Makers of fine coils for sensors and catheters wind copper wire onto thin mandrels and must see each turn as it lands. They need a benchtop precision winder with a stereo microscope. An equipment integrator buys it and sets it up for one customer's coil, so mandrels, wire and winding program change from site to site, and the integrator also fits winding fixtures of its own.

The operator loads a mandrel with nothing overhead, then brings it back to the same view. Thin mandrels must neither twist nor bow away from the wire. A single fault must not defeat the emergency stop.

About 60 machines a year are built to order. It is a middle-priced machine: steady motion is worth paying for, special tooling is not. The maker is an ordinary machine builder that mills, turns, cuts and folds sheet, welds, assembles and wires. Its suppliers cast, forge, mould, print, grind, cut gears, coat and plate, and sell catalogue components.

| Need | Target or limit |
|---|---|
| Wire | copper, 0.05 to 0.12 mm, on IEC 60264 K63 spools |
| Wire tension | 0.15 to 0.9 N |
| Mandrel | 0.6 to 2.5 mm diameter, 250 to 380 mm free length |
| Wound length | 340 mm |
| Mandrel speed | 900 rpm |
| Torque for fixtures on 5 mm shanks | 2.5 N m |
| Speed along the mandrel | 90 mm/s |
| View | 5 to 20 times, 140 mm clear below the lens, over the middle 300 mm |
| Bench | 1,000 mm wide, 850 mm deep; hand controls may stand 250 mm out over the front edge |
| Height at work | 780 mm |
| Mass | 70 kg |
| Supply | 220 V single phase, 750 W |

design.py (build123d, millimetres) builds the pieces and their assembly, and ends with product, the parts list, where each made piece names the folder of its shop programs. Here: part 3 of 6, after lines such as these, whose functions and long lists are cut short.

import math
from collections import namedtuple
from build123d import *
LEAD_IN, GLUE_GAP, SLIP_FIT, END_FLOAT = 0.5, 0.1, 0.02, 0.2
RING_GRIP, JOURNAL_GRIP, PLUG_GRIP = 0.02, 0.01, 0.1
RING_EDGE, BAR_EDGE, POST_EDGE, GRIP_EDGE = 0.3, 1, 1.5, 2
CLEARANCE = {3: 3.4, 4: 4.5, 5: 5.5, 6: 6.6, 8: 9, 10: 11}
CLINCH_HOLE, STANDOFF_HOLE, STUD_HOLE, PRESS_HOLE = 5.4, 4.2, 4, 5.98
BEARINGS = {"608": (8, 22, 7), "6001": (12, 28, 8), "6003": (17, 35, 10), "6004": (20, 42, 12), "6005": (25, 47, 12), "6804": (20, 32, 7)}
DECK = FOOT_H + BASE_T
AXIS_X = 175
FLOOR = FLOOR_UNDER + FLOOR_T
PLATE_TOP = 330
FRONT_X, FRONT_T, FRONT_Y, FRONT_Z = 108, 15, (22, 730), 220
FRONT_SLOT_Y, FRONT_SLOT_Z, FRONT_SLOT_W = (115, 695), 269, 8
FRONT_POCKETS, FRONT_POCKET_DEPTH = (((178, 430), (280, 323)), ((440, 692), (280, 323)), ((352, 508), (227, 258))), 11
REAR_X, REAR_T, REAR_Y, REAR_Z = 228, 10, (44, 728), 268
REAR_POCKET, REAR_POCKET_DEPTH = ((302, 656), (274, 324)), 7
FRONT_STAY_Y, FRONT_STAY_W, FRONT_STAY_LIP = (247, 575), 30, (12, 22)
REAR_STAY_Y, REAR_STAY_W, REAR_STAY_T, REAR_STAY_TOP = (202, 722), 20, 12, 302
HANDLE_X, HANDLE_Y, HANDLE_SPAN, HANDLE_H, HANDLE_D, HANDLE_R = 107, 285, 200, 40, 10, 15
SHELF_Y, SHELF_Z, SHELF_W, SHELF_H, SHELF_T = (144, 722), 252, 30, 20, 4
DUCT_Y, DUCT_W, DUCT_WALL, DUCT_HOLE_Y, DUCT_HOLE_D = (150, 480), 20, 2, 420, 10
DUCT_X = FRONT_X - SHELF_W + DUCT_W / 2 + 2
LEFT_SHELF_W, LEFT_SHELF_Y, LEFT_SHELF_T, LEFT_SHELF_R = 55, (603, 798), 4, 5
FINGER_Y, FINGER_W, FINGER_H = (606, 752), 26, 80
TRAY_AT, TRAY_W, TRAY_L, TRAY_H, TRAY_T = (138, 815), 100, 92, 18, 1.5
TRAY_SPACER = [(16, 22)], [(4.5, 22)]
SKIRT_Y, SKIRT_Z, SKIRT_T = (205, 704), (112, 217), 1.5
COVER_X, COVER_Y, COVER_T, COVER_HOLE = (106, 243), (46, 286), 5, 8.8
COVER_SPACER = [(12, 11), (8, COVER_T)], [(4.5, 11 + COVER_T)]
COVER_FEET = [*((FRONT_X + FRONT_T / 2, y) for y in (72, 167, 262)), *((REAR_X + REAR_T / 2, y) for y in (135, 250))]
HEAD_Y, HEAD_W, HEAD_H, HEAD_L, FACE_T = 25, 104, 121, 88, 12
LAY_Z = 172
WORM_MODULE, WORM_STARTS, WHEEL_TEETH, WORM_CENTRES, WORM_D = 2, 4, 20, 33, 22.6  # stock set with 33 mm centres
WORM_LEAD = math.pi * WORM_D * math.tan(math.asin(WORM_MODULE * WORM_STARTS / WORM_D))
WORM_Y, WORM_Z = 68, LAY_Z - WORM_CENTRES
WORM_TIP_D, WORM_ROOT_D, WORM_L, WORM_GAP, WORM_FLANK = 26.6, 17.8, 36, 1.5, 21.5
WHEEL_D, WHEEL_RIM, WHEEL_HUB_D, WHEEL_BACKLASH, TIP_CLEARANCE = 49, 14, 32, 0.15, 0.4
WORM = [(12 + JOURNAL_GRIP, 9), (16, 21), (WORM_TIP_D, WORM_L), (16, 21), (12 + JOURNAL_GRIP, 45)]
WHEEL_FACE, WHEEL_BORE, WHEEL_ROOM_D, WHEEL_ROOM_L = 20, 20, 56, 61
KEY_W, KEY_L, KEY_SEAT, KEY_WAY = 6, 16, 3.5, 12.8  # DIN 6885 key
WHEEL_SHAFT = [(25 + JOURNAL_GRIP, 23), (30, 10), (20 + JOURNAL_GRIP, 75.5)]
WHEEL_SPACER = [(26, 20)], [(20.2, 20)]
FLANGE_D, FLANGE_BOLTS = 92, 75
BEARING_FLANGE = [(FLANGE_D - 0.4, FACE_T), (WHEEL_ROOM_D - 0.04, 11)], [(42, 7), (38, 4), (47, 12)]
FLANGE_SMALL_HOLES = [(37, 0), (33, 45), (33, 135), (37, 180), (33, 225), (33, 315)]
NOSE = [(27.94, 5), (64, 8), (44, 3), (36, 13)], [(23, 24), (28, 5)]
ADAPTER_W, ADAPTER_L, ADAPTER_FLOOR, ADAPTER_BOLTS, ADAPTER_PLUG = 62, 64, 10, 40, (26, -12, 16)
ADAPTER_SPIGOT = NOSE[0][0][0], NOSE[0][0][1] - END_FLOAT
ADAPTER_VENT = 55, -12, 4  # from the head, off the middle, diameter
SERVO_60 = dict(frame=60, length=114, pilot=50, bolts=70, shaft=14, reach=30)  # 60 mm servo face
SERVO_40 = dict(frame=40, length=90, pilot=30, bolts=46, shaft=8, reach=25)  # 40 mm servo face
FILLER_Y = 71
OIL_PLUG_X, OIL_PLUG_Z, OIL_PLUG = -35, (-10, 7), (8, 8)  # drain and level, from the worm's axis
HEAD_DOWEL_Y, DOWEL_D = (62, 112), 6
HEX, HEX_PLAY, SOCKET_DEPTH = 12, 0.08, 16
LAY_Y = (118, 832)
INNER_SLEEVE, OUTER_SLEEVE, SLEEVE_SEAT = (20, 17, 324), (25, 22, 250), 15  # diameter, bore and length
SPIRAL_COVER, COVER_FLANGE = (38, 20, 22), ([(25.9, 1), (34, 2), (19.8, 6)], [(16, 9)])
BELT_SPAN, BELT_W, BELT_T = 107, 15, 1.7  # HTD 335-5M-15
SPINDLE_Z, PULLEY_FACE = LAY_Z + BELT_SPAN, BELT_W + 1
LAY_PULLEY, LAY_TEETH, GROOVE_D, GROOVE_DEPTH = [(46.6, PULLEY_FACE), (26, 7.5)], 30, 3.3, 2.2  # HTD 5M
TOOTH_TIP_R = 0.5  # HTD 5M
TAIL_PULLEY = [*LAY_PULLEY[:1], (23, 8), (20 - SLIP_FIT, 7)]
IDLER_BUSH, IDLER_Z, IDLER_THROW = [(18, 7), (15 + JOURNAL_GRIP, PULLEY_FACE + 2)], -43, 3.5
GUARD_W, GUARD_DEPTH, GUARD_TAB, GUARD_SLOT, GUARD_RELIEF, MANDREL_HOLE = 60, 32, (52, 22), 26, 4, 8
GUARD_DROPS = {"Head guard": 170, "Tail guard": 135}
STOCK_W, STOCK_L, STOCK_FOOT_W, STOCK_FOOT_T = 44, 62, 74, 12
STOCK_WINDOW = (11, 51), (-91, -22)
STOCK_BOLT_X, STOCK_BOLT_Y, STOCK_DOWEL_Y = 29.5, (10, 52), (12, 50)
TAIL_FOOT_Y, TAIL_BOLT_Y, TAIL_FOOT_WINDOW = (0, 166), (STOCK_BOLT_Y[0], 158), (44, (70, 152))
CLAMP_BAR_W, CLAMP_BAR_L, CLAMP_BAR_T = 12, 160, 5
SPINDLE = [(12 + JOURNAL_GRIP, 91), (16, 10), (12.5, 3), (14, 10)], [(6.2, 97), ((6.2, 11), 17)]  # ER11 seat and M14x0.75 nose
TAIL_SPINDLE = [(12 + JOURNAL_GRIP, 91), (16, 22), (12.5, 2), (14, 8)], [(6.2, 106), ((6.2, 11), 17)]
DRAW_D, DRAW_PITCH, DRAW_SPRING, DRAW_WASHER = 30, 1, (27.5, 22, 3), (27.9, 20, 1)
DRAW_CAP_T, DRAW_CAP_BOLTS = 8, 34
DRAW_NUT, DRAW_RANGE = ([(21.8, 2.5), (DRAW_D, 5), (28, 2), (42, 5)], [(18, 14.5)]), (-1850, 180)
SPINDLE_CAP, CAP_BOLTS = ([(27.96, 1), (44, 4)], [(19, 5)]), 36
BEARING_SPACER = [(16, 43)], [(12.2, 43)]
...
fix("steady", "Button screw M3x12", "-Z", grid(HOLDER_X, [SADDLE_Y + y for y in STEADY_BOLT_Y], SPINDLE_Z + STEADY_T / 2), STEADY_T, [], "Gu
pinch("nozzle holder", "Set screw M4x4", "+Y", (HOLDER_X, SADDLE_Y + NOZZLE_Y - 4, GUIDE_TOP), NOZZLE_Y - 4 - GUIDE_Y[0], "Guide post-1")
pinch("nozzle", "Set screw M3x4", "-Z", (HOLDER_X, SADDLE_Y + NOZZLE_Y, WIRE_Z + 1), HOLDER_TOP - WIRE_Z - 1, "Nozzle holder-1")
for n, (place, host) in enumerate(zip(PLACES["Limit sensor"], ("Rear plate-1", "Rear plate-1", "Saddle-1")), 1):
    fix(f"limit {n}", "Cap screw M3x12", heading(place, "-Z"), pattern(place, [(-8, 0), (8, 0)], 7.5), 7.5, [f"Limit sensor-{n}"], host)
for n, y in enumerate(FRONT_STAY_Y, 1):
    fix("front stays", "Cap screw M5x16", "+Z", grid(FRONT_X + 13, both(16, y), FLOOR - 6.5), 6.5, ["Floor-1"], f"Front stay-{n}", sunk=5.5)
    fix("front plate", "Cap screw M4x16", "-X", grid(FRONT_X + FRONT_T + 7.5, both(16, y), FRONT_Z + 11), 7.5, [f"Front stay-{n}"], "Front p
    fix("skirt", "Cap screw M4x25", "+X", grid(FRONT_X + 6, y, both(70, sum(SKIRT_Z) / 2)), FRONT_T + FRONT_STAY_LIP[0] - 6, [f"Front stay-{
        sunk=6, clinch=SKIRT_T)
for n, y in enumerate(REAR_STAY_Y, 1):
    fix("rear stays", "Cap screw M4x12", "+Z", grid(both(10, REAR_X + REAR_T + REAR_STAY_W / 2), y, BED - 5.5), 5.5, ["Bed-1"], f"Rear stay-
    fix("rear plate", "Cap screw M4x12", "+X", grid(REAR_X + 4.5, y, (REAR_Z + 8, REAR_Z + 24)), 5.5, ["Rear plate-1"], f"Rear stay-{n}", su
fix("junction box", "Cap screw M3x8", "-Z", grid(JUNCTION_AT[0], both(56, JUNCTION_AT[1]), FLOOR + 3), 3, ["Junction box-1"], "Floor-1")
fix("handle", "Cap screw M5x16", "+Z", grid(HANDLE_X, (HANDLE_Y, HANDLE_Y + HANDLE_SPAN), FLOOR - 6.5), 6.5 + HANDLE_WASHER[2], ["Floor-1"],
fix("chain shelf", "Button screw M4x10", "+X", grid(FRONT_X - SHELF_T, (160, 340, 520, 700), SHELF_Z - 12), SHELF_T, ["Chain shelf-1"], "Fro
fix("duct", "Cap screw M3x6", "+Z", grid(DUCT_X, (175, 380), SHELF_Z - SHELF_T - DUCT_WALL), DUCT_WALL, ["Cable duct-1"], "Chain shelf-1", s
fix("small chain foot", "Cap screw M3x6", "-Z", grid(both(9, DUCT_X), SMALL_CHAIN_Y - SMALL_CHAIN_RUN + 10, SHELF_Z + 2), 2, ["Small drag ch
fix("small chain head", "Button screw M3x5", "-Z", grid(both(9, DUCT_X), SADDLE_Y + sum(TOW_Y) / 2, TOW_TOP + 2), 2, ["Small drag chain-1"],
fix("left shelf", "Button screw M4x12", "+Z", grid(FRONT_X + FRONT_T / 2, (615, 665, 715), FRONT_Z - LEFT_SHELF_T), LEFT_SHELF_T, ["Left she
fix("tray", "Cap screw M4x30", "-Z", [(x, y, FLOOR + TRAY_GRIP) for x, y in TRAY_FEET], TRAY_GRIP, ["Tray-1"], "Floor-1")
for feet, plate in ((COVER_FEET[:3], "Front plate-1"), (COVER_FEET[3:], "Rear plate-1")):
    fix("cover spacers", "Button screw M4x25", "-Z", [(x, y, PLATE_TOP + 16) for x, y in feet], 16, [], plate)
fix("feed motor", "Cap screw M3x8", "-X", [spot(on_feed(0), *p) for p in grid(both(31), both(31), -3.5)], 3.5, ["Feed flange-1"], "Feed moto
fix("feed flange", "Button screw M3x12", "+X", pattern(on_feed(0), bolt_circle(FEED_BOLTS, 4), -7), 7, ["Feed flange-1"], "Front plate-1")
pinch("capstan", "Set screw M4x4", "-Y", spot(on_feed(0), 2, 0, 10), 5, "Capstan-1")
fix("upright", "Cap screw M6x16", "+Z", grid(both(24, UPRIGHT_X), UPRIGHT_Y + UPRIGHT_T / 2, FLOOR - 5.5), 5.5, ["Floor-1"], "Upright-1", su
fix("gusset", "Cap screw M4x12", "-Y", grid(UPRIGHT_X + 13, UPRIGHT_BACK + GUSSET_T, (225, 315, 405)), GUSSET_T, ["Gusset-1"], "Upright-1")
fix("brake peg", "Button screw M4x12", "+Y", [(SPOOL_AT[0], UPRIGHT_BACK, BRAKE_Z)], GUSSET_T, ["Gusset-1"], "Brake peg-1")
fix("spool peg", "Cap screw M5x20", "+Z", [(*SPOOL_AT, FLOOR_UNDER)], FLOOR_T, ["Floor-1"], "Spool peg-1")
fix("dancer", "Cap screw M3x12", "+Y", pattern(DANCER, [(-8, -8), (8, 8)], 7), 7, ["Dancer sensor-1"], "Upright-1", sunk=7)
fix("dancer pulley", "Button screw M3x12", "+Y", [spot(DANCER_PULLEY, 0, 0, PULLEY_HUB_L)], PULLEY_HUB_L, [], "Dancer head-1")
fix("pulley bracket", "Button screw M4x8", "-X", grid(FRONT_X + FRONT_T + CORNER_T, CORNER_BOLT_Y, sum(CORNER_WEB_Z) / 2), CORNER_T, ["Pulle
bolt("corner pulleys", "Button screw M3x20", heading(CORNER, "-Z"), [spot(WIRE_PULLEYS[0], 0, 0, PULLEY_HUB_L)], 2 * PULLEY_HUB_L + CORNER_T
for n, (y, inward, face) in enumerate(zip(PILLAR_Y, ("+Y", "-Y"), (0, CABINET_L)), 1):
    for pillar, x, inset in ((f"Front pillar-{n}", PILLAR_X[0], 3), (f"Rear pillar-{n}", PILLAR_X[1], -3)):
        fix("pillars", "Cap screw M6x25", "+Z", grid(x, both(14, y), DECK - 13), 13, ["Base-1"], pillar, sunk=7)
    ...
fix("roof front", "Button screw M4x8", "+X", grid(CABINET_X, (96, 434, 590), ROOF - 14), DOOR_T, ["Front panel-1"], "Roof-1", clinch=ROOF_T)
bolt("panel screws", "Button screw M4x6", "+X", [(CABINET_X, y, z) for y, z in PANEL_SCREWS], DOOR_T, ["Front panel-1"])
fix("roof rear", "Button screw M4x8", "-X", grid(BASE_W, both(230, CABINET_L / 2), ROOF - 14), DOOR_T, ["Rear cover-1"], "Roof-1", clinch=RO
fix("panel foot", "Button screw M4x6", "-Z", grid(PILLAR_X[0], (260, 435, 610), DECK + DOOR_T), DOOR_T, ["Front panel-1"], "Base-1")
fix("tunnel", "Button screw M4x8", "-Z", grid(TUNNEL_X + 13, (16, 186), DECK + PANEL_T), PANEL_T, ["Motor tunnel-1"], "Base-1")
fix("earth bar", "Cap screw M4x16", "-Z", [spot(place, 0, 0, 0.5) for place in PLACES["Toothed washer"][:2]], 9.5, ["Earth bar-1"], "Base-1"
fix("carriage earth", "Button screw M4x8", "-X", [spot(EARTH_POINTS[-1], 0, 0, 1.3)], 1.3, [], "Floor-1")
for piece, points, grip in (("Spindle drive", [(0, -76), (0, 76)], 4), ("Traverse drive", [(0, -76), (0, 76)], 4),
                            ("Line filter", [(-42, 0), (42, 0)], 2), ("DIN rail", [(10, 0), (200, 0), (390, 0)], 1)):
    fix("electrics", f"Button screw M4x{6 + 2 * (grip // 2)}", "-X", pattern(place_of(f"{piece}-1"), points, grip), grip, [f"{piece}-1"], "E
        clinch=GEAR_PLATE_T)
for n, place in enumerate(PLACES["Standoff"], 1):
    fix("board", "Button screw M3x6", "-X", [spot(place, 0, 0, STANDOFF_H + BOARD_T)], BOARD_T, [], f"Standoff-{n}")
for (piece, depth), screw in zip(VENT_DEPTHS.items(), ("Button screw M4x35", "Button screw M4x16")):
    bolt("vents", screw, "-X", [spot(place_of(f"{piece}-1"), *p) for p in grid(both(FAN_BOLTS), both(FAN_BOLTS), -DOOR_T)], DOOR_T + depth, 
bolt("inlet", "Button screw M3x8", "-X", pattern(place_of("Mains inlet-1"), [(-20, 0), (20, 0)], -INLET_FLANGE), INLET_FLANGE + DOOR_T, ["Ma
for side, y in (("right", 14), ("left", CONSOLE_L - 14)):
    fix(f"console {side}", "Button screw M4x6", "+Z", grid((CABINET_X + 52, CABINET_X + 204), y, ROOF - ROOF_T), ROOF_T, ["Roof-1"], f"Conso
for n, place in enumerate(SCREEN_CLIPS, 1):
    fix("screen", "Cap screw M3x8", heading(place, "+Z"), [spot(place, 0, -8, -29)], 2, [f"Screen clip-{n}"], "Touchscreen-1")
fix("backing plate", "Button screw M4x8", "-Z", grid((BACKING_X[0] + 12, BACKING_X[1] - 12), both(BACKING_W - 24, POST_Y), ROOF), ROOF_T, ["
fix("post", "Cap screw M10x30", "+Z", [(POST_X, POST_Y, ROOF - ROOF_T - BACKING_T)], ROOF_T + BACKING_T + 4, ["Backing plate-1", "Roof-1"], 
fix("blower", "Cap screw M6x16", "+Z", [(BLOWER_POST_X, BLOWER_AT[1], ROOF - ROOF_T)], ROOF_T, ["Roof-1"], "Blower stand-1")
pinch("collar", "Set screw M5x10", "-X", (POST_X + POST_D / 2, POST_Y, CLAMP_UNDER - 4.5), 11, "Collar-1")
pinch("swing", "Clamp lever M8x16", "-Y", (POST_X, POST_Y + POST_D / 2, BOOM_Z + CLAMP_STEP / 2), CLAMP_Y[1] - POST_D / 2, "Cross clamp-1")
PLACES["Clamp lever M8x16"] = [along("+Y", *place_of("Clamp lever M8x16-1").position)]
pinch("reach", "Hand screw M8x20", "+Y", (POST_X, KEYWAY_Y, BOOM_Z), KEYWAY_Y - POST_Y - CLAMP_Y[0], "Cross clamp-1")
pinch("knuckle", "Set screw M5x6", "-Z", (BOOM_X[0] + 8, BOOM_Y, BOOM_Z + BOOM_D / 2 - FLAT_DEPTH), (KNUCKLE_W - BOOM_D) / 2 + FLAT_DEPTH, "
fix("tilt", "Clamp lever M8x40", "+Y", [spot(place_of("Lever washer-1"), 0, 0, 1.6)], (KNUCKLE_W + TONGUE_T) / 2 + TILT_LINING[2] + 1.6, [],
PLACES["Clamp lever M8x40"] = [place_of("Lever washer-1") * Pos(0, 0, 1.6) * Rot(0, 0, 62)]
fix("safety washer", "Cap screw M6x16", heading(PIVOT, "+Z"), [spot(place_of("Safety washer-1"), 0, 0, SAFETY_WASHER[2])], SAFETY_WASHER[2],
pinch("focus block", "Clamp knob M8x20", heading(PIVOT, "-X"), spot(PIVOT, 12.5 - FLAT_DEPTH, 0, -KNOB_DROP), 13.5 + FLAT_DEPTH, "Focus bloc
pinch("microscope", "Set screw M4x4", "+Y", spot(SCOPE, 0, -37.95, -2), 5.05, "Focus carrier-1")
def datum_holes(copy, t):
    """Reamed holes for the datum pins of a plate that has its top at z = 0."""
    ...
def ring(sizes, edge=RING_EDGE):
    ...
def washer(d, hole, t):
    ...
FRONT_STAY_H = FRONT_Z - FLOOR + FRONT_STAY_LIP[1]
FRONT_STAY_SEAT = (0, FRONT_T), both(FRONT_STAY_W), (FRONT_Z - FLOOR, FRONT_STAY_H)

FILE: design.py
def make_front_stay():
    with BuildPart() as stay:
        block((0, FRONT_T + FRONT_STAY_LIP[0]), both(FRONT_STAY_W), (0, FRONT_STAY_H))
        block(*FRONT_STAY_SEAT, CUT)
        screw_holes("Front stay", stay.part)
    return stay.part


BUFFER_THREAD = [Thread(Vector(REAR_STAY_W / 2, -REAR_STAY_T / 2, BUFFER_Z - BED), way_of("+Y"), 4, REAR_STAY_T)]


def make_rear_stay():
    with BuildPart() as stay:
        block((0, REAR_STAY_W), both(REAR_STAY_T), (0, REAR_STAY_TOP - BED))
        screw_holes("Rear stay", stay.part, BUFFER_THREAD)
    return stay.part


EYE_STUD_HOLE = Vector(FRONT_T, EYE_STUD_AT[0], EYE_STUD_AT[1] - FRONT_Z), "-X", PRESS_HOLE, EYE_STUD[0][1] + 1


def make_front_plate():
    with BuildPart() as plate:
        block((0, FRONT_T), FRONT_Y, (0, PLATE_TOP - FRONT_Z))
        slot("X", *[(y, FRONT_SLOT_Z - FRONT_Z) for y in FRONT_SLOT_Y], FRONT_SLOT_W, (0, FRONT_T))
        for ys, zs in FRONT_POCKETS:
            block((FRONT_T - FRONT_POCKET_DEPTH, FRONT_T), ys, less(zs, FRONT_Z), CUT, 8, "X")
        seat("X", (FEED_Y, FEED_Z - FRONT_Z), FEED_HOLE, 0, FRONT_T)
        seat("X", (GUIDE_PIN_AT[0], GUIDE_PIN_AT[1] - FRONT_Z), PRESS_HOLE, FRONT_T, 0)
        dowel_hole(*EYE_STUD_HOLE)
        screw_holes("Front plate", plate.part)
    return plate.part


def make_rear_plate():
    with BuildPart() as plate:
        block((0, REAR_T), REAR_Y, (0, PLATE_TOP - REAR_Z))
        block((REAR_T - REAR_POCKET_DEPTH, REAR_T), REAR_POCKET[0], less(REAR_POCKET[1], REAR_Z), CUT, 8, "X")
        screw_holes("Rear plate", plate.part)
    return plate.part


def make_skirt():
    """Keeps a hand on the handle out of the saddle's way."""
    with BuildPart() as skirt:
        block((0, SKIRT_T), less(SKIRT_Y, SKIRT_Y[0]), less(SKIRT_Z, SKIRT_Z[0]), r=4, axis="X")
        screw_holes("Skirt", skirt.part)
    return skirt.part


def make_handle():
    with BuildPart() as handle:
        with BuildLine(Plane.YZ):
            FilletPolyline((0, 0), (0, HANDLE_H), (HANDLE_SPAN, HANDLE_H), (HANDLE_SPAN, 0), radius=HANDLE_R)
        with BuildSketch():
            Circle(HANDLE_D / 2)
        sweep()
        screw_holes("Handle", handle.part)
    return handle.part


SHELF_SECTION = [(0, 0), (-SHELF_W, 0), (-SHELF_W, -SHELF_T), (-SHELF_T, -SHELF_T), (-SHELF_T, -SHELF_H), (0, -SHELF_H)]


def make_chain_shelf():
    with BuildPart() as shelf:
        prism("Y", SHELF_SECTION, less(SHELF_Y, SHELF_Y[0]))
        rod("Z", (DUCT_X - FRONT_X, DUCT_HOLE_Y - SHELF_Y[0]), DUCT_HOLE_D, (-SHELF_T, 0), CUT)
        screw_holes("Chain shelf", shelf.part)
    return shelf.part


def make_cable_duct():
    with BuildPart() as duct:
        block(both(DUCT_W), less(DUCT_Y, DUCT_Y[0]), both(DUCT_W))
        block(both(DUCT_W - 2 * DUCT_WALL), less(DUCT_Y, DUCT_Y[0]), both(DUCT_W - 2 * DUCT_WALL), CUT)
        rod("Z", (0, DUCT_HOLE_Y - DUCT_Y[0]), DUCT_HOLE_D, (0, DUCT_W / 2), CUT)
        rod("Z", [(h.X - DUCT_X, h.Y - DUCT_Y[0]) for h in FIXINGS["small chain foot"][0].heads], CLEARANCE[4], (0, DUCT_W / 2), CUT)  # clear the screws' tips
        screw_holes("Cable duct", duct.part)
    return duct.part

def make_left_shelf():
    t, front = LEFT_SHELF_T, -LEFT_SHELF_W - 10
    with BuildPart() as shelf:
        block((-LEFT_SHELF_W, 0), less(LEFT_SHELF_Y, LEFT_SHELF_Y[0]), (-t, 0), r=2)
        for y in less(FINGER_Y, LEFT_SHELF_Y[0]):
            folded("Y", [(front, 10), (front, -t), (-LEFT_SHELF_W, -t)], t, (y, y + FINGER_W), LEFT_SHELF_R)
            prism("X", [(y, 10), (y + FINGER_W, 10), (y + FINGER_W, FINGER_H, 4), (y, FINGER_H, 4)], (front, front + t))
        screw_holes("Left shelf", shelf.part)
    return shelf.part


def make_tray():
    with BuildPart() as tray:
        for axis, across, length in (("Y", TRAY_W, TRAY_L), ("X", TRAY_L, TRAY_W)):
            folded(axis, [(-across / 2, TRAY_H), (-across / 2, 0), (across / 2, 0), (across / 2, TRAY_H)], TRAY_T, both(length - 6 * TRAY_T))
        screw_holes("Tray", tray.part)
    return tray.part


def make_tray_spacer():
    return ring(TRAY_SPACER)


def make_clear_cover():
    with BuildPart() as cover:
        block(less(COVER_X, COVER_X[0]), less(COVER_Y, COVER_Y[0]), (0, COVER_T), r=4)
        rod("Z", [(x - COVER_X[0], y - COVER_Y[0]) for x, y in COVER_FEET], COVER_HOLE, (0, COVER_T), CUT)
    return cover.part


def make_cover_spacer():
    return ring(COVER_SPACER)


# ---------------------------------------------------------------- head
HEAD_Z = less((FLOOR, FLOOR + HEAD_H), LAY_Z)
FILLER_THREAD = [Thread(Vector(0, FILLER_Y - HEAD_Y - FACE_T, HEAD_Z[1]), way_of("-Z"), 10, 24)]
OIL_THREADS = [Thread(Vector(OIL_PLUG_X, HEAD_L, z - WORM_CENTRES), way_of("-Y"), OIL_PLUG[0], OIL_PLUG[1] + 2.5) for z in OIL_PLUG_Z]


def make_head_block():
    """Holds 30 ml of polyglycol gear oil ISO VG 220, up to the level plug. The bearings' outer rings slide into H7 seats."""
    _, seat_d, seat_l = BEARINGS["6004"]
    with BuildPart() as head:
        block(both(HEAD_W), (0, HEAD_L), HEAD_Z)
        seat("Y", (0, 0), WHEEL_ROOM_D, 0, WHEEL_ROOM_L)
        seat("Y", (0, 0), seat_d, WHEEL_ROOM_L, WHEEL_ROOM_L + seat_l + END_FLOAT)
        seat("Y", (0, 0), 35, HEAD_L, WHEEL_ROOM_L + seat_l)  # lip seal 20x35x7
        for side in both(HEAD_W):
            seat("X", (WORM_Y - HEAD_Y - FACE_T, -WORM_CENTRES), BEARINGS["6001"][1], side, -side)
        for y in less(HEAD_DOWEL_Y, HEAD_Y + FACE_T):
            dowel_hole(Vector(0, y, HEAD_Z[0]), "+Z", DOWEL_D, 8)
        screw_holes("Head block", head.part, FILLER_THREAD + OIL_THREADS)
        rod("Y", [(t.mouth.X, t.mouth.Z) for t in OIL_THREADS], 6.8, (WORM_Y - HEAD_Y - FACE_T, HEAD_L), CUT)
    return head.part


def dowel_hole(mouth, way, d, depth):
    """A blind reamed hole over its pilot."""
    add([Solid.make_cylinder(d / 2, depth, Plane(mouth, z_dir=way_of(way))), *drilled(mouth, way_of(way), d - 0.2, depth + 1)], mode=CUT)


def make_face_plate():
    with BuildPart() as plate:
        block(both(HEAD_W), (0, FACE_T), HEAD_Z)
        seat("Y", (0, 0), FLANGE_D, 0, FACE_T)
        screw_holes("Face plate", plate.part)
    return plate.part


JACKING_THREADS = [Thread(Vector(*polar(r, a), 0), way_of("+Z"), 4, FACE_T) for r, a in FLANGE_SMALL_HOLES]


def make_bearing_flange():
    with BuildPart() as flange:
        turned(*BEARING_FLANGE)
        screw_holes("Bearing flange", flange.part, JACKING_THREADS)
    return flange.part


SHAFT_END_THREADS = [Thread(Vector(0, 0, 0), way_of("+Z"), 5, 10), *(Thread(Vector(x, y, 0), way_of("+Z"), 3, 6) for x, y in bolt_circle(14, 4, 45))]


def make_wheel_shaft():
    end, key = length_of(WHEEL_SHAFT), WORM_Y - HEAD_Y
    with BuildPart() as shaft:
        turned(WHEEL_SHAFT)
        slot("X", *[(0, z) for z in both(KEY_L - KEY_W, key)], KEY_W - RING_GRIP, (WHEEL_BORE / 2 - KEY_SEAT, WHEEL_BORE / 2))
        add(drilled(Vector(0, 0, end), way_of("-Z"), HEX, SOCKET_DEPTH + 4), mode=CUT)
        hexagon(HEX + HEX_PLAY, (end - SOCKET_DEPTH - 1, end), CUT)
        screw_holes("Wheel shaft", shaft.part, SHAFT_END_THREADS)
    return shaft.part


def worm_gap(r):
    """Width of the worm's groove along its axis, at that radius."""
    return WORM_GAP + (2 * r - WORM_ROOT_D) * math.tan(math.radians(WORM_FLANK))


def wheel_flank(z, side):
    """One flank of the gap that the worm's thread sweeps out of the wheel, z off the wheel's middle, from root to rim."""
    tip, screw = WORM_TIP_D / 2 + TIP_CLEARANCE, WORM_LEAD / math.tau
    root, rolling, points = WORM_CENTRES - math.sqrt(tip ** 2 - z ** 2), screw * WHEEL_TEETH / WORM_STARTS, []
    for r in (root + (WHEEL_D / 2 + 1 - root) * k / 6 for k in range(7)):
        reach, angles = math.acos((root - TIP_CLEARANCE) / r), []
        for a in (reach * k / 40 for k in range(-40, 41)):
            across = WORM_CENTRES - r * math.cos(a)
            thick = WORM_LEAD / WORM_STARTS - worm_gap(math.hypot(across, z)) + WHEEL_BACKLASH
            angles.append(side * (a - (r * math.sin(a) - screw * math.atan2(z, across)) / rolling) + thick / 2 / rolling)
        points.append(polar(r, side * math.degrees(max(angles))))
    return points


def make_worm_wheel():
    """Throated, so that it wraps the worm and bears on it along lines."""
    with BuildPart() as gap:
        for z in ((WHEEL_RIM + 1) * k / 6 for k in range(-3, 4)):
            left, right = wheel_flank(z, -1), wheel_flank(z, 1)
            with BuildSketch(Plane.XY.offset(WHEEL_FACE / 2 + z)):
                with BuildLine():
                    Spline(*left)
                    Line(left[-1], right[-1])
                    Spline(*right[::-1])
                    Line(right[0], left[0])
                make_face()
        loft()
    with BuildPart() as wheel:
        hub = WHEEL_HUB_D, (WHEEL_FACE - WHEEL_RIM) / 2
        turned([hub, (WHEEL_D, WHEEL_RIM), hub], edge=0)
        with Locations((0, 0, WHEEL_FACE / 2)):
            Torus(WORM_CENTRES, WORM_ROOT_D / 2 + TIP_CLEARANCE, mode=CUT)
        with PolarLocations(0, WHEEL_TEETH, 180 / WHEEL_TEETH):
            add(gap.part, mode=CUT)
        for face in (0, WHEEL_FACE):
            seat("Z", (0, 0), WHEEL_BORE, face, WHEEL_FACE - face)
        block((0, KEY_WAY), both(KEY_W), (0, WHEEL_FACE), CUT)
    return wheel.part


def make_wheel_spacer():
    return ring(WHEEL_SPACER)


def make_worm():
    """Four right-handed starts with straight flanks in the axial section."""
    root, tip, start = WORM_ROOT_D / 2, WORM_TIP_D / 2, length_of(WORM[:2])
    radii, step = [root + (tip - root) * k / 6 for k in range(7)], 360 / WORM_STARTS

    def half_gap(r):
        return 180 * worm_gap(r) / WORM_LEAD

    with BuildPart() as worm:
        turned([WORM[0], (WORM[1][0], length_of(WORM[1:4])), WORM[4]])
        with BuildSketch(Plane.XY.offset(start), mode=Mode.PRIVATE) as section:
            with BuildLine():
                for a in (k * step - 180 * WORM_L / WORM_LEAD for k in range(WORM_STARTS)):
                    ThreePointArc(*[polar(root, a + s * half_gap(root)) for s in (-1, 0, 1)])
                    Spline(*[polar(r, a + half_gap(r)) for r in radii])
                    ThreePointArc(*[polar(tip, a + b) for b in (half_gap(tip), step / 2, step - half_gap(tip))])
                    Spline(*[polar(r, a + step - half_gap(r)) for r in radii[::-1]])
            make_face()
        add(Solid.extrude_linear_with_rotation(section.sketch.face(), (0, 0, start), (0, 0, WORM_L), 360 * WORM_L / WORM_LEAD))
    return worm.part


def make_nose():
    with BuildPart() as nose:
        turned(*NOSE, BAR_EDGE)
        screw_holes("Nose", nose.part)
    return nose.part


def make_motor_adapter():
    plug_x, plug_z, plug_d = ADAPTER_PLUG
    with BuildPart() as adapter:
        prism("X", octagon(ADAPTER_W, 3), (0, ADAPTER_L))
        rod("X", (0, 0), ADAPTER_SPIGOT[0], (-ADAPTER_SPIGOT[1], 0))
        seat("X", (0, 0), SERVO_60["pilot"], ADAPTER_L, ADAPTER_FLOOR)
        seat("X", (0, 0), 22, ADAPTER_FLOOR, -5)  # lip seal 12x22x7
        rod("Y", (plug_x, plug_z), plug_d, (-ADAPTER_W / 2, 0), CUT)
        rod("Y", ADAPTER_VENT[:2], ADAPTER_VENT[2], (-ADAPTER_W / 2, 0), CUT)
        rod("Z", ADAPTER_VENT[:2], ADAPTER_VENT[2], (0, ADAPTER_W / 2), CUT)
        screw_holes("Motor adapter", adapter.part)
    return adapter.part


# ---------------------------------------------------------------- lay shaft and spindles
def make_lay_shaft():
    with BuildPart() as shaft:
        hexagon(HEX, less(LAY_Y, LAY_Y[0]))
    return shaft.part


def make_inner_sleeve():
    """With the outer sleeve, which slides over it, it shuts the lay shaft in wherever the tailstock stands."""
    return washer(*INNER_SLEEVE)


def make_outer_sleeve():
    return washer(*OUTER_SLEEVE)


def make_cover_flange():
    """Centres the small end of the spiral cover, which shuts the lay shaft in behind the tailstock."""
    return ring(COVER_FLANGE)


def belt_grooves(d, teeth, span):
    with BuildSketch(mode=Mode.PRIVATE) as grooves:
        Circle(d / 2 + GROOVE_D)
        Circle(d / 2, mode=CUT)
        with PolarLocations(d / 2 - GROOVE_DEPTH + GROOVE_D / 2, teeth):
            Circle(GROOVE_D / 2)
        fillet(grooves.vertices().filter_by(lambda v: abs(math.hypot(v.X, v.Y) - d / 2) < 0.01), TOOTH_TIP_R)
    push(grooves.sketch, "Z", span, CUT)


def pulley_on_hexagon(steps):
    turned(steps)
    belt_grooves(steps[0][0], LAY_TEETH, (0, steps[0][1]))
    hexagon(HEX + HEX_PLAY, (0, length_of(steps)), CUT)


def make_lay_pulley():
    with BuildPart() as pulley:
        pulley_on_hexagon(LAY_PULLEY)
        screw_holes("Lay pulley", pulley.part)
    return pulley.part


def make_tail_pulley():
    """Runs in a bearing of the tailstock, so that the belt doesn't bend the lay shaft."""
    with BuildPart() as pulley:
        pulley_on_hexagon(TAIL_PULLEY)
    return pulley.part


IDLER_FLATS = [(both(18), ys, (0, 5)) for ys in ((8, 10), (-10, -8))]


def make_idler_bush():
    """An eccentric: turned with a 16 mm spanner, it takes up to 1 mm of slack out of the belt."""
    with BuildPart() as bush:
        turned(IDLER_BUSH, edge=RING_EDGE)
        for flat in IDLER_FLATS:
            block(*flat, CUT)
        screw_holes("Idler bush", bush.part)
    return bush.part


def guard_hood(bottom):
    half, top, (tab_w, tab_l) = GUARD_W / 2, STOCK_W / 2 + PANEL_T, GUARD_TAB
    folded("Z", [(-half, -1), (-half, -GUARD_DEPTH), (half, -GUARD_DEPTH), (half, -1)], PANEL_T, (bottom, top - GUARD_RELIEF))
    folded("X", [(tab_l, top), (-GUARD_DEPTH, top), (-GUARD_DEPTH, top - 10)], PANEL_T, both(tab_w))
    rod("Y", (0, 0), MANDREL_HOLE, (-GUARD_DEPTH, 0), CUT)


def make_head_guard():
    """Reaches down to the floor, and lifts off over the lay shaft."""
    bottom = -GUARD_DROPS["Head guard"]
    with BuildPart() as guard:
        guard_hood(bottom)
        slot("Y", (0, -BELT_SPAN), (0, bottom - GUARD_SLOT), GUARD_SLOT, (-GUARD_DEPTH, 0))
        screw_holes("Head guard", guard.part)
    return guard.part


def make_tail_guard():
    """Closed below; with the tailstock moved in, it slides back along the lay shaft."""
    bottom = -GUARD_DROPS["Tail guard"]
    with BuildPart() as guard:
        guard_hood(bottom + GUARD_RELIEF)
        folded("X", [(-GUARD_DEPTH, bottom + 10), (-GUARD_DEPTH, bottom), (-END_FLOAT, bottom)], PANEL_T, both(GUARD_TAB[0]))
        rod("Y", (0, -BELT_SPAN), GUARD_SLOT, (-GUARD_DEPTH, 0), CUT)
        screw_holes("Tail guard", guard.part)
    return guard.part


def make_lay_bush():
    with BuildPart() as bush:
        turned(LAY_BUSH)
        hexagon(HEX + HEX_PLAY, (0, length_of(LAY_BUSH)), CUT)
    return bush.part


LAY_ARM_REACH = UPRIGHT_X + UPRIGHT_W / 2 - AXIS_X
LAY_ARM_STEP = (LAY_ARM_R, LAY_ARM_REACH), (LAY_ARM_T, LAY_CUP_L), both(2 * LAY_ARM_R)


def make_lay_arm():
    """Its cup takes the spiral cover, and closes over the lay shaft's end."""
    r, reach, cup = LAY_ARM_R, LAY_ARM_REACH, SPIRAL_COVER[2]
    _, d, width = BEARINGS["6003"]
    with BuildPart() as arm:
        prism("Y", [(-r, -r, 20), (r, -r, 20), (reach, -12, 2), (reach, 12, 2), (r, r, 20), (-r, r, 20)], (0, LAY_CUP_L))
        block(*LAY_ARM_STEP, CUT)
        rod("Y", (0, 0), SPIRAL_COVER[0] + 1, (0, cup), CUT)
        seat("Y", (0, 0), d - RING_GRIP, cup, cup + width)
        rod("Y", (0, 0), d - 5, (0, cup + width + 1), CUT)
        screw_holes("Lay arm", arm.part)
    return arm.part


def make_pulley_keeper():
    return ring(KEEPER)


STOCK_BUFFER_THREAD = [Thread(Vector(0, STOCK_L, BUFFER_Z - SPINDLE_Z), way_of("-Y"), 4, STOCK_L - STOCK_WINDOW[0][1])]


def make_stock():
    """Headstock and tailstock; the origin is on the spindle's axis at the pulley end."""
    under = FLOOR + STOCK_FOOT_T - SPINDLE_Z
    with BuildPart() as stock:
        block(both(STOCK_W), (0, STOCK_L), (under, STOCK_W / 2))
        for face in (0, STOCK_L):
            seat("Y", (0, 0), BEARINGS["6001"][1], face, STOCK_L - face)
        seat("Y", (0, -BELT_SPAN), BEARINGS["6804"][1] - RING_GRIP, 0, BEARINGS["6804"][2])
        rod("Y", (0, -BELT_SPAN), 27, (0, BEARINGS["6804"][2] + 1), CUT)
        rod("Y", (0, -BELT_SPAN), INNER_SLEEVE[0] + GLUE_GAP, (0, STOCK_L), CUT)
        seat("Y", (0, -BELT_SPAN), OUTER_SLEEVE[0] + GLUE_GAP, STOCK_L, STOCK_L - SLEEVE_SEAT)
        block(both(STOCK_W), *STOCK_WINDOW, CUT, 10, "X")
        for y in STOCK_DOWEL_Y:
            dowel_hole(Vector(0, y, under), "+Z", DOWEL_D, 8)
        screw_holes("Stock", stock.part, STOCK_BUFFER_THREAD)
    return stock.part


def foot_plate(ys):
    block(both(STOCK_FOOT_W), ys, (0, STOCK_FOOT_T), r=3)
    for y in STOCK_DOWEL_Y:
        seat("Z", (0, y), PRESS_HOLE, STOCK_FOOT_T, 0)


def make_stock_foot():
    with BuildPart() as foot:
        foot_plate((0, STOCK_L))
        screw_holes("Stock foot", foot.part)
    return foot.part


def make_tail_foot():
    """So long that the tailstock slides, and doesn't tip and jam, when it is pushed at its top."""
    with BuildPart() as foot:
        foot_plate(TAIL_FOOT_Y)
        block(both(TAIL_FOOT_WINDOW[0]), TAIL_FOOT_WINDOW[1], (0, STOCK_FOOT_T), CUT, 10)
        screw_holes("Tail foot", foot.part)
    return foot.part


def make_clamp_bar():
    with BuildPart() as bar:
        block(both(CLAMP_BAR_W), both(CLAMP_BAR_L), (0, CLAMP_BAR_T))
        screw_holes("Clamp bar", bar.part)
    return bar.part


PULLEY_FLAT = (5.3, 7), both(12), both(7, 14)


def spanner_flats(steps):
    shoulder = length_of(steps[:2])
    return [(xs, both(16), (shoulder - 6, shoulder + 1)) for xs in ((7, 9), (-9, -7))]


def spindle(steps, bore):
    with BuildPart() as shaft:
        turned(steps, bore)
        for flat in (PULLEY_FLAT, *spanner_flats(steps)):
            block(*flat, CUT)
    return shaft.part


def make_spindle():
    return spindle(*SPINDLE)


def make_tail_spindle():
    """Floats lengthways with its bearings, between the preload spring and the draw spring."""
    return spindle(*TAIL_SPINDLE)


DRAW_THREAD = [Thread(Vector(0, 0, DRAW_CAP_T), way_of("-Z"), DRAW_D, DRAW_CAP_T)]


def make_draw_cap():
    with BuildPart() as cap:
        block(both(STOCK_W), both(STOCK_W), (0, DRAW_CAP_T), r=3)
        rod("Z", (0, 0), DRAW_D, (0, DRAW_CAP_T), CUT)  # M30x1
        screw_holes("Draw cap", cap.part)
    return cap.part


def make_draw_nut():
    """With both collets shut, it is screwed in two turns, and its spring pulls the mandrel taut with 100 N.
    Its pilot guides the spring, and stops the spindle before the spring is flat. Its rim is knurled."""
    return ring(DRAW_NUT)


def make_spindle_cap():
    with BuildPart() as cap:
        turned(*SPINDLE_CAP, RING_EDGE)
        screw_holes("Spindle cap", cap.part)
    return cap.part


def make_bearing_spacer():
    return ring(BEARING_SPACER)


def make_outer_spacer():
    return ring(OUTER_SPACER)


def make_pulley_spacer():
    return ring(PULLEY_SPACER)


# ---------------------------------------------------------------- traverse
def make_bed():
    with BuildPart() as bed:
        block(less(BED_X, BED_X[0]), less(BED_Y, BED_Y[0]), (-BED_T, 0))
        for ys in BED_WINDOW_Y:
            block(less(BED_WINDOW_X, BED_X[0]), less(ys, BED_Y[0]), (-BED_T, 0), CUT, 10)
        datum_holes("Bed-1", BED_T)
        screw_holes("Bed", bed.part)
    return bed.part


def make_bed_leg():
    height = BED - BED_T - FLOOR
    with BuildPart() as leg:
        block(both(LEG_W), both(LEG_T), (0, height))
        block(both(LEG_WINDOW[0]), both(LEG_T), both(LEG_WINDOW[1], height / 2), CUT, 10, "Y")
        for face in (0, height):
            seat("Z", (LEG_DOWEL_X - BED_X[0] - LEG_W / 2, 0), DOWEL_D, face, height / 2)
        screw_holes("Bed leg", leg.part)
    return leg.part


def make_motor_plate():
    with BuildPart() as plate:
        block(both(MOTOR_PLATE_W), (-MOTOR_PLATE_T, 0), (BED - BED_T - 3 - BALL_Z, MOTOR_PLATE_W / 2), r=4, axis="Y")
        seat("Y", (0, 0), SERVO_40["pilot"], -MOTOR_PLATE_T, 0)
        screw_holes("Motor plate", plate.part)
    return plate.part


def make_saddle():
    (front, back), half, tip = SADDLE_X, SADDLE_L / 2, GUIDE_X[0] - LONG_RAIL_X
    with BuildPart() as saddle:
        prism("Z", [(back, -half, 2), (back, half, 2), (front, half, 3), (front, ARM_Y[1], 8), (tip, ARM_Y[1], 2), (tip, ARM_Y[0], 2),
                    (front, ARM_Y[0], 8), (front, -half, 3)], (0, SADDLE_T))
        screw_holes("Saddle", saddle.part)
    return saddle.part


def make_nut_bracket():
    with BuildPart() as bracket:
        block(both(BRACKET_W), both(BRACKET_L), BRACKET_Z)
        block((-BRACKET_EAR, 0), both(BRACKET_L), (SADDLE_Z + SADDLE_T - BALL_Z, BRACKET_Z[1]))
        seat("Y", (0, 0), 24, -BRACKET_L / 2, BRACKET_L / 2)  # SFU1205 nut
        screw_holes("Nut bracket", bracket.part)
    return bracket.part


def make_traverse_flag():
    """The lip is the target of the home and near limit sensors; on the tailstock, the web is that of the far one."""
    top = REAR_Z - 0.5 - BALL_Z - BRACKET_Z[1]
    with BuildPart() as flag:
        folded("Y", [(FLAG_LIP, top), (0, top), (0, 0), (FLAG_FOOT, 0)], PANEL_T, both(BRACKET_L))
        screw_holes("Traverse flag", flag.part)
    return flag.part

SENSOR_THREAD = [Thread(ROLLER.position - PLACES["Guide post"][0].position, way_of("-Z"), 5, 9)]
GUIDE_STEP = (0, GUIDE_PAD_X - GUIDE_X[0]), GUIDE_Y, (0, SPINDLE_Z - STEADY_T / 2 - GUIDE_TOP)


def make_guide_post():
    foot, pad = SADDLE_Z + SADDLE_T - GUIDE_TOP, GUIDE_STEP[2][1]
    with BuildPart() as post:
        block(less(GUIDE_X, GUIDE_X[0]), GUIDE_Y, (foot, pad))
        block(*GUIDE_STEP, CUT)
        seat("Z", (HOLDER_X - GUIDE_X[0], NOZZLE_Y), NOZZLE_HOLDER[0][0] + SLIP_FIT, pad, foot)
        screw_holes("Guide post", post.part, SENSOR_THREAD)
    return post.part


NOZZLE_HOLE_Z = length_of(NOZZLE_HOLDER) + WIRE_Z - HOLDER_TOP


def make_nozzle_holder():
    """Slides and turns in the post for height and lead angle; the nozzle slides in it for reach, and is changed with the wire."""
    with BuildPart() as holder:
        turned(NOZZLE_HOLDER)
        screw_holes("Nozzle holder", holder.part)
        rod("X", (0, NOZZLE_HOLE_Z), NOZZLE[0][0], both(NOZZLE_HOLDER[0][0] + 1), CUT)
    return holder.part


STEADY_VEE = STEADY[3][0] + (MANDREL_D + SLIP_FIT) / math.sqrt(2)


def make_steady():
    """A follower rest just ahead of the nozzle: the wire's pull seats the mandrel in its vee. The slots suit mandrels of 0.5 to 3 mm."""
    tip = STEADY[3][0]
    with BuildPart() as steady:
        prism("Z", STEADY, both(STEADY_T))
        prism("Y", [(tip - STEADY_VEE, 0), (tip, -STEADY_VEE), (tip, STEADY_VEE)], GUIDE_Y, CUT)
        for y in STEADY_BOLT_Y:
            slot("Z", *[(x, y) for x in both(STEADY_SLOT, HOLDER_X - AXIS_X)], CLEARANCE[3], both(STEADY_T))
    return steady.part


def make_tow_arm():
    rise = TOW_TOP - GUIDE_TOP
    with BuildPart() as arm:
        folded("Y", [(SMALL_CHAIN_X + SMALL_CHAIN_W / 2 - TOW_X, rise), (0, rise), (0, 0), (GUIDE_PAD_X - 1 - TOW_X, 0)], TOW_T, TOW_Y)
        rod("Z", (GUIDE_X[0] - TOW_X, TOW_EYE_Y), DOWEL_D + GLUE_GAP, (0, TOW_T), CUT)
        screw_holes("Tow arm", arm.part)
    return arm.part


# ---------------------------------------------------------------- wire feed and pay-off
def make_feed_flange():
    with BuildPart() as flange:
        turned(*FEED_FLANGE)
        screw_holes("Feed flange", flange.part)
    return flange.part


def make_capstan():
    with BuildPart() as capstan:
        turned(*CAPSTAN)
        screw_holes("Capstan", capstan.part)
    return capstan.part


UPRIGHT_FLUTES = [(both(FLUTE_W, x), (0, FLUTE_DEPTH), (0, UPRIGHT_TOP - FLOOR)) for x in both(FLUTE_SPAN)]


def make_upright():
    width, depth, ends = UPRIGHT_GROOVE
    with BuildPart() as upright:
        block(both(UPRIGHT_W), (0, UPRIGHT_T), (0, UPRIGHT_TOP - FLOOR))
        slot("Y", *[(0, z - FLOOR) for z in ends], width, (0, depth))
        for flute in UPRIGHT_FLUTES:
            block(*flute, CUT)
        seat("Y", (0, EYE_Z - FLOOR), EYE_D, 0, UPRIGHT_T)
        screw_holes("Upright", upright.part)
    return upright.part


def make_gusset():
    with BuildPart() as gusset:
        prism("Y", [(x, z - GUSSET[0][1], *r) for x, z, *r in GUSSET], (0, GUSSET_T))
        screw_holes("Gusset", gusset.part)
    return gusset.part


def peg(name, steps):
    with BuildPart() as part:
        turned(steps)
        screw_holes(name, part.part)
    return part.part


def make_spool_peg():
    """The spool stands still on it, and the wire is drawn off over the upper flange."""
    return peg("Spool peg", SPOOL_PEG)


def make_brake_peg():
    """The wire runs between two felts on it; the nut sets about 0.3 N, with which the capstan grips."""
    return peg("Brake peg", BRAKE_PEG)


def make_brake_felt():
    return washer(*BRAKE_FELT)


def make_brake_spring():
    return washer(BRAKE_SPRING["outer"], BRAKE_SPRING["outer"] - 2 * BRAKE_SPRING["wire"], BRAKE_SPRING["fitted_length"])


def make_eye_stud():
    with BuildPart() as stud:
        turned(EYE_STUD)
        rod("X", (0, EYE_STUD[0][1] + EYE_RISE), EYELET[0] + GLUE_GAP, both(EYE_STUD[1][0] + 1), CUT)
    return stud.part


def make_pulley_bracket():
    """Its tab leans toward the dancer, and has a pulley on each side."""
    back, (low, high), half = FRONT_X + FRONT_T - CORNER_X, less(CORNER_WEB_Z, CORNER_Z), CORNER_TAB / 2
    tip = Vector(polar(half, CORNER_LEAN)) + Vector(polar(CORNER_T / 2, CORNER_LEAN + 90))
    with BuildPart() as bracket:
        folded("Y", [(tip.X, tip.Y), (back, tip.Y - (tip.X - back) * math.tan(math.radians(CORNER_LEAN))), (back, low)], CORNER_T, both(CORNER_TAB))
        prism("X", [(half, low), (half, high), (CORNER_BOLT_Y[0] - half - CORNER_Y, high, 3), (CORNER_BOLT_Y[0] - half - CORNER_Y, low, 3)], (back, back + CORNER_T))
        screw_holes("Pulley bracket", bracket.part)
    return bracket.part


def make_dancer_rod():
    with BuildPart() as arm:
        rod("Z", (0, 0), DANCER_ROD_D, (0, DANCER_ARM + 8))
    return arm.part


def make_dancer_head():
    length, width, height = DANCER_HEAD
    with BuildPart() as head:
        block(both(length), both(width), both(height), r=2, axis="Y")
        rod("Z", (0, 0), DANCER_ROD_D + GLUE_GAP, both(height), CUT)
        screw_holes("Dancer head", head.part)
    return head.part


# ---------------------------------------------------------------- cabinet and console
def pillar(name):
    with BuildPart() as bar:
        block(both(PILLAR_W), both(PILLAR_L), (0, CABINET_H - ROOF_T))
        screw_holes(name, bar.part)
    return bar.part


def make_front_pillar():
    return pillar("Front pillar")


def make_rear_pillar():
    return pillar("Rear pillar")


def make_side_panel():
    with BuildPart() as panel:
        block((0, CABINET_W - DOOR_T), (0, DOOR_T), (0.3, CABINET_H - 0.3), r=1, axis="Y")
        screw_holes("Side panel", panel.part)
    return panel.part


def make_front_panel():
    near, far = BAY_Y
    with BuildPart() as panel:
        folded("Z", [(PANEL_FLANGE, far), (0, far), (0, near), (PANEL_FLANGE, near)], DOOR_T, (4.5, CABINET_H - ROOF_T - 0.5))
        block((0, PANEL_FLANGE), (near, OPENING_Y), (0, OPENING_Z - DECK), CUT)
        folded("Y", [(0, 10), (0, 0), (PANEL_FLANGE, 0)], DOOR_T, (OPENING_Y, far - 6))
        screw_holes("Front panel", panel.part)
    return panel.part


def make_rear_cover():
    with BuildPart() as cover:
        block((0, DOOR_T), (0, CABINET_L), (0.3, CABINET_H - 0.3), r=1, axis="X")
        with BuildSketch(Plane.YZ):
            with Locations(*[(y, z - DECK) for y, z in (FAN_AT, VENT_AT)]):
                with GridLocations(0, 8, 1, 8):
                    SlotOverall(60, 4)
            with Locations((INLET_AT[0], INLET_AT[1] - DECK)):
                RectangleRounded(28, 48, 2)  # IEC C14 inlet with switch and fuse
        extrude(amount=DOOR_T, mode=CUT)
        screw_holes("Rear cover", cover.part)
    return cover.part


def make_roof():
    front, back = DOOR_T, CABINET_W - DOOR_T
    with BuildPart() as roof:
        folded("Y", [(back, -ROOF_FLANGE), (back, 0), (front, 0), (front, -ROOF_FLANGE)], ROOF_T, (BAY_Y[0] + 3, BAY_Y[1] - 3))
        block((front + 6, back - 6), BAY_Y, (-ROOF_T, 0))
        for y in PILLAR_Y:
            block((0, back), both(PILLAR_L - 0.4, y), (-ROOF_T, 0))
            block((front + 6, back - 6), sorted((y, CABINET_L / 2)), (-ROOF_T, 0))
        rod("Z", (ROOF_GROMMET[0] - CABINET_X, ROOF_GROMMET[1]), GROMMET_HOLE, (-ROOF_T, 0), CUT)
        screw_holes("Roof", roof.part)
    return roof.part


def make_motor_tunnel():
    front, top, side = CABINET_X + 3 - TUNNEL_X, OPENING_Z + 1 - DECK, OPENING_Y + 3
    with BuildPart() as tunnel:
        folded("Y", [(front, top), (0, top), (0, 0), (PANEL_FLANGE, 0)], PANEL_T, (2, OPENING_Y))
        folded("X", [(OPENING_Y - 10, top), (side, top), (side, 3)], PANEL_T, (front, -4))
        block((front, front + PILLAR_W), (0, BAY_Y[0] + 3), (top, top + PANEL_T), CUT)
        rod("X", (TUNNEL_GROMMET[0], TUNNEL_GROMMET[1] - DECK), GROMMET_HOLE, (0, PANEL_T), CUT)
        screw_holes("Motor tunnel", tunnel.part)
    return tunnel.part


def make_backing_plate():
    with BuildPart() as plate:
        block(less(BACKING_X, POST_X), both(BACKING_W), (-BACKING_T, 0), r=5)
        screw_holes("Backing plate", plate.part)
    return plate.part


def make_electrical_plate():
    with BuildPart() as plate:
        block((0, GEAR_PLATE_T), (3, CABINET_L - 3), less(GEAR_PLATE_Z, GEAR_PLATE_Z[0]), r=3, axis="X")
        rod("X", [(p.position.Y, p.position.Z - GEAR_PLATE_Z[0]) for p in PLACES["Standoff"]], STANDOFF_HOLE, (0, GEAR_PLATE_T), CUT)
        screw_holes("Electrical plate", plate.part)
    return plate.part


def make_console():
    with BuildPart() as console:
        folded("Y", [(CABINET_W, 0), (CABINET_W, CONSOLE_H), (CONSOLE_RUN, CONSOLE_H), polar(0.8, CONSOLE_SLOPE)], PANEL_T, (0, CONSOLE_L))
        with BuildSketch(Plane(PLACES["Console"][0].inverse() * on_console(0, 0))):
            with Locations((-SCREEN_AT[0], SCREEN_AT[1])):
                RectangleRounded(*SCREEN_CUT, 1)
            for (y, up), d in ((STOP_AT, STOP_HOLE), (RESET_AT, RESET_HOLE)):
                with Locations((-y, up)):
                    Circle(d / 2)
        extrude(amount=2 * PANEL_T, both=True, mode=CUT)
        screw_holes("Console", console.part)
    return console.part


def console_side(name, inward):
    """Welded into the console; its flange is screwed to the roof."""
    t, slope, (first, last, width) = PANEL_T, math.radians(CONSOLE_SLOPE), CONSOLE_FLANGE
    toe, top, back = t / math.sin(slope), CONSOLE_H - t, CABINET_W - t
    with BuildPart() as side:
        prism("Y", [(toe, 0), (first - 2, 0), (first - 2, 3), (last + 2, 3), (last + 2, 0), (back, 0), (back, top, t),
                    (toe + top / math.tan(slope), top, t)], (0, inward * t))
        folded("X", [(0, 10), (0, 0), (inward * width, 0)][::inward], t, (first, last))
        if inward < 0:
            rod("Y", LAMP_GROMMET, 14, (0, -t), CUT)
        screw_holes(name, side.part)
    return side.part


def make_console_right_side():
    return console_side("Console right side", 1)


def make_console_left_side():
    return console_side("Console left side", -1)


def make_interface_board():
    with BuildPart() as board:
        block(both(BOARD_W), both(BOARD_H), (0, BOARD_T))
        with GridLocations(2 * BOARD_HOLES[0], 2 * BOARD_HOLES[1], 2, 2):
            Hole(3.2 / 2)
    return board.part


# ---------------------------------------------------------------- microscope stand
def make_post_foot():
    return ring(POST_FOOT, LEAD_IN)


def make_post():
    with BuildPart() as post:
        turned(POST, edge=POST_EDGE)
        screw_holes("Post", post.part)
    return post.part


def make_collar():
    with BuildPart() as collar:
        turned(*COLLAR)
        rod("Z", (0, SWING_PIN_R), PRESS_HOLE, (0, length_of(COLLAR[0])), CUT)
        screw_holes("Collar", collar.part)
    return collar.part


COLLAR_STEP = both(CLAMP_W), (-COLLAR[0][0][0] / 2 - 0.5, CLAMP_Y[1]), (-CLAMP_H / 2, CLAMP_UNDER - BOOM_Z)


def make_cross_clamp():
    under = CLAMP_UNDER - BOOM_Z
    with BuildPart() as clamp:
        block(both(CLAMP_W), CLAMP_Y, both(CLAMP_H), r=6)
        block(*COLLAR_STEP, CUT)
        seat("Z", (0, 0), POST_D + 0.1, under, CLAMP_H / 2)
        rod("X", (BOOM_Y - POST_Y, 0), BOOM_D + 1, both(CLAMP_W), CUT)
        for mouth, floor in zip(both(CLAMP_W), both(CLAMP_W - 2 * BOOM_BUSH[1])):
            seat("X", (BOOM_Y - POST_Y, 0), BOOM_BUSH[0], mouth, floor)
        pin_track("Z", SWING_PIN_R, (90 - SWING[1], 90 - SWING[0]), (under, under + 5))
        screw_holes("Cross clamp", clamp.part)
    return clamp.part


KNUCKLE_FLAT = both(BOOM_D), (BOOM_D / 2 - FLAT_DEPTH, BOOM_D / 2), both(7, 8)
KEYWAY_RUN, KEYWAY_MIDDLE = REACH[1] - REACH[0] - 0.2, POST_X - BOOM_X[0] - sum(REACH) / 2


def make_boom():
    (width, depth), r = BOOM_KEYWAY, BOOM_D / 2
    with BuildPart() as boom:
        turned(BOOM, edge=BAR_EDGE)
        rod("Z", (0, 0), BOOM_BORE, (0, length_of(BOOM)), CUT)
        # The hand screw's tip runs in the keyway, which keeps the boom from rolling and ends its travel.
        slot("X", *[(0, z) for z in both(KEYWAY_RUN, KEYWAY_MIDDLE)], width, (-r, depth - r))
        block(*KNUCKLE_FLAT, CUT)
    return boom.part


KNUCKLE_FORK = (KNUCKLE_X[0], KNUCKLE_THROAT), both(TONGUE_T + 2 * TILT_LINING[2]), both(KNUCKLE_W)


def make_knuckle():
    (front, back), half = KNUCKLE_X, KNUCKLE_W / 2
    with BuildPart() as knuckle:
        prism("Y", [(front, -half, 10), (back, -half, 2), (back, half, 2), (front, half, 10)], both(KNUCKLE_W))
        block(*KNUCKLE_FORK, CUT)
        seat("X", (0, 0), BOOM_D + 0.1, back, BOOM_X[0] - PIVOT_X)
        pin_track("Y", TILT_PIN_R, [TILT - 90 + a for a in TILT_RANGE], (-half, 0), TILT_PIN[0])
        rod("Y", (0, 0), CLEARANCE[8], (-half, 0), CUT)
        screw_holes("Knuckle", knuckle.part)
    return knuckle.part


TONGUE_FLATS = [(both(35), ys, (length_of(DROP_ROD) - TONGUE_L, length_of(DROP_ROD))) for ys in ((TONGUE_T / 2, 17.5), (-17.5, -TONGUE_T / 2))]
KNOB_FLAT = (12.5 - FLAT_DEPTH, 13), both(26), both(10, length_of(DROP_ROD) - DROP_ROD_TOP - KNOB_DROP)  # the head can't turn


def make_drop_rod():
    """The washer on its end carries the focus block when the knob is undone."""
    pivot = length_of(DROP_ROD) - DROP_ROD_TOP
    with BuildPart() as drop:
        turned(DROP_ROD, edge=BAR_EDGE)
        for flat in (*TONGUE_FLATS, KNOB_FLAT):
            block(*flat, CUT)
        rod("Y", (0, pivot), PIVOT_HOLE, both(TONGUE_T), CUT)
        rod("Y", (0, pivot - TILT_PIN_R), TILT_PIN[0] - RING_GRIP, both(TONGUE_T), CUT)
        screw_holes("Drop rod", drop.part)
    return drop.part


# ---------------------------------------------------------------- bought: fasteners, bearings and seals
CAP_HEAD = {3: (5.5, 2.5), 4: (7, 3), 5: (8.5, 4), 6: (10, 5), 10: (16, 8)}  # ISO 4762: head and key
BUTTON_HEAD = {3: (5.7, 1.65, 2), 4: (7.6, 2.2, 2.5), 5: (9.5, 2.75, 3)}  # ISO 7380: head, height and key


def spun(*corners):
    """Revolves an outline of radii and heights about z."""
    revolve(Plane.XZ * outline(corners), Axis.Z)


def shank(d, length):
    tip = min(0.12 * d, 0.6)
    spun((0, 0), (d / 2, 0), (d / 2, tip - length), (d / 2 - tip, -length), (0, -length))


def flutes(d, count, size, span):
    rod("Z", bolt_circle(d, count), size, span, CUT)
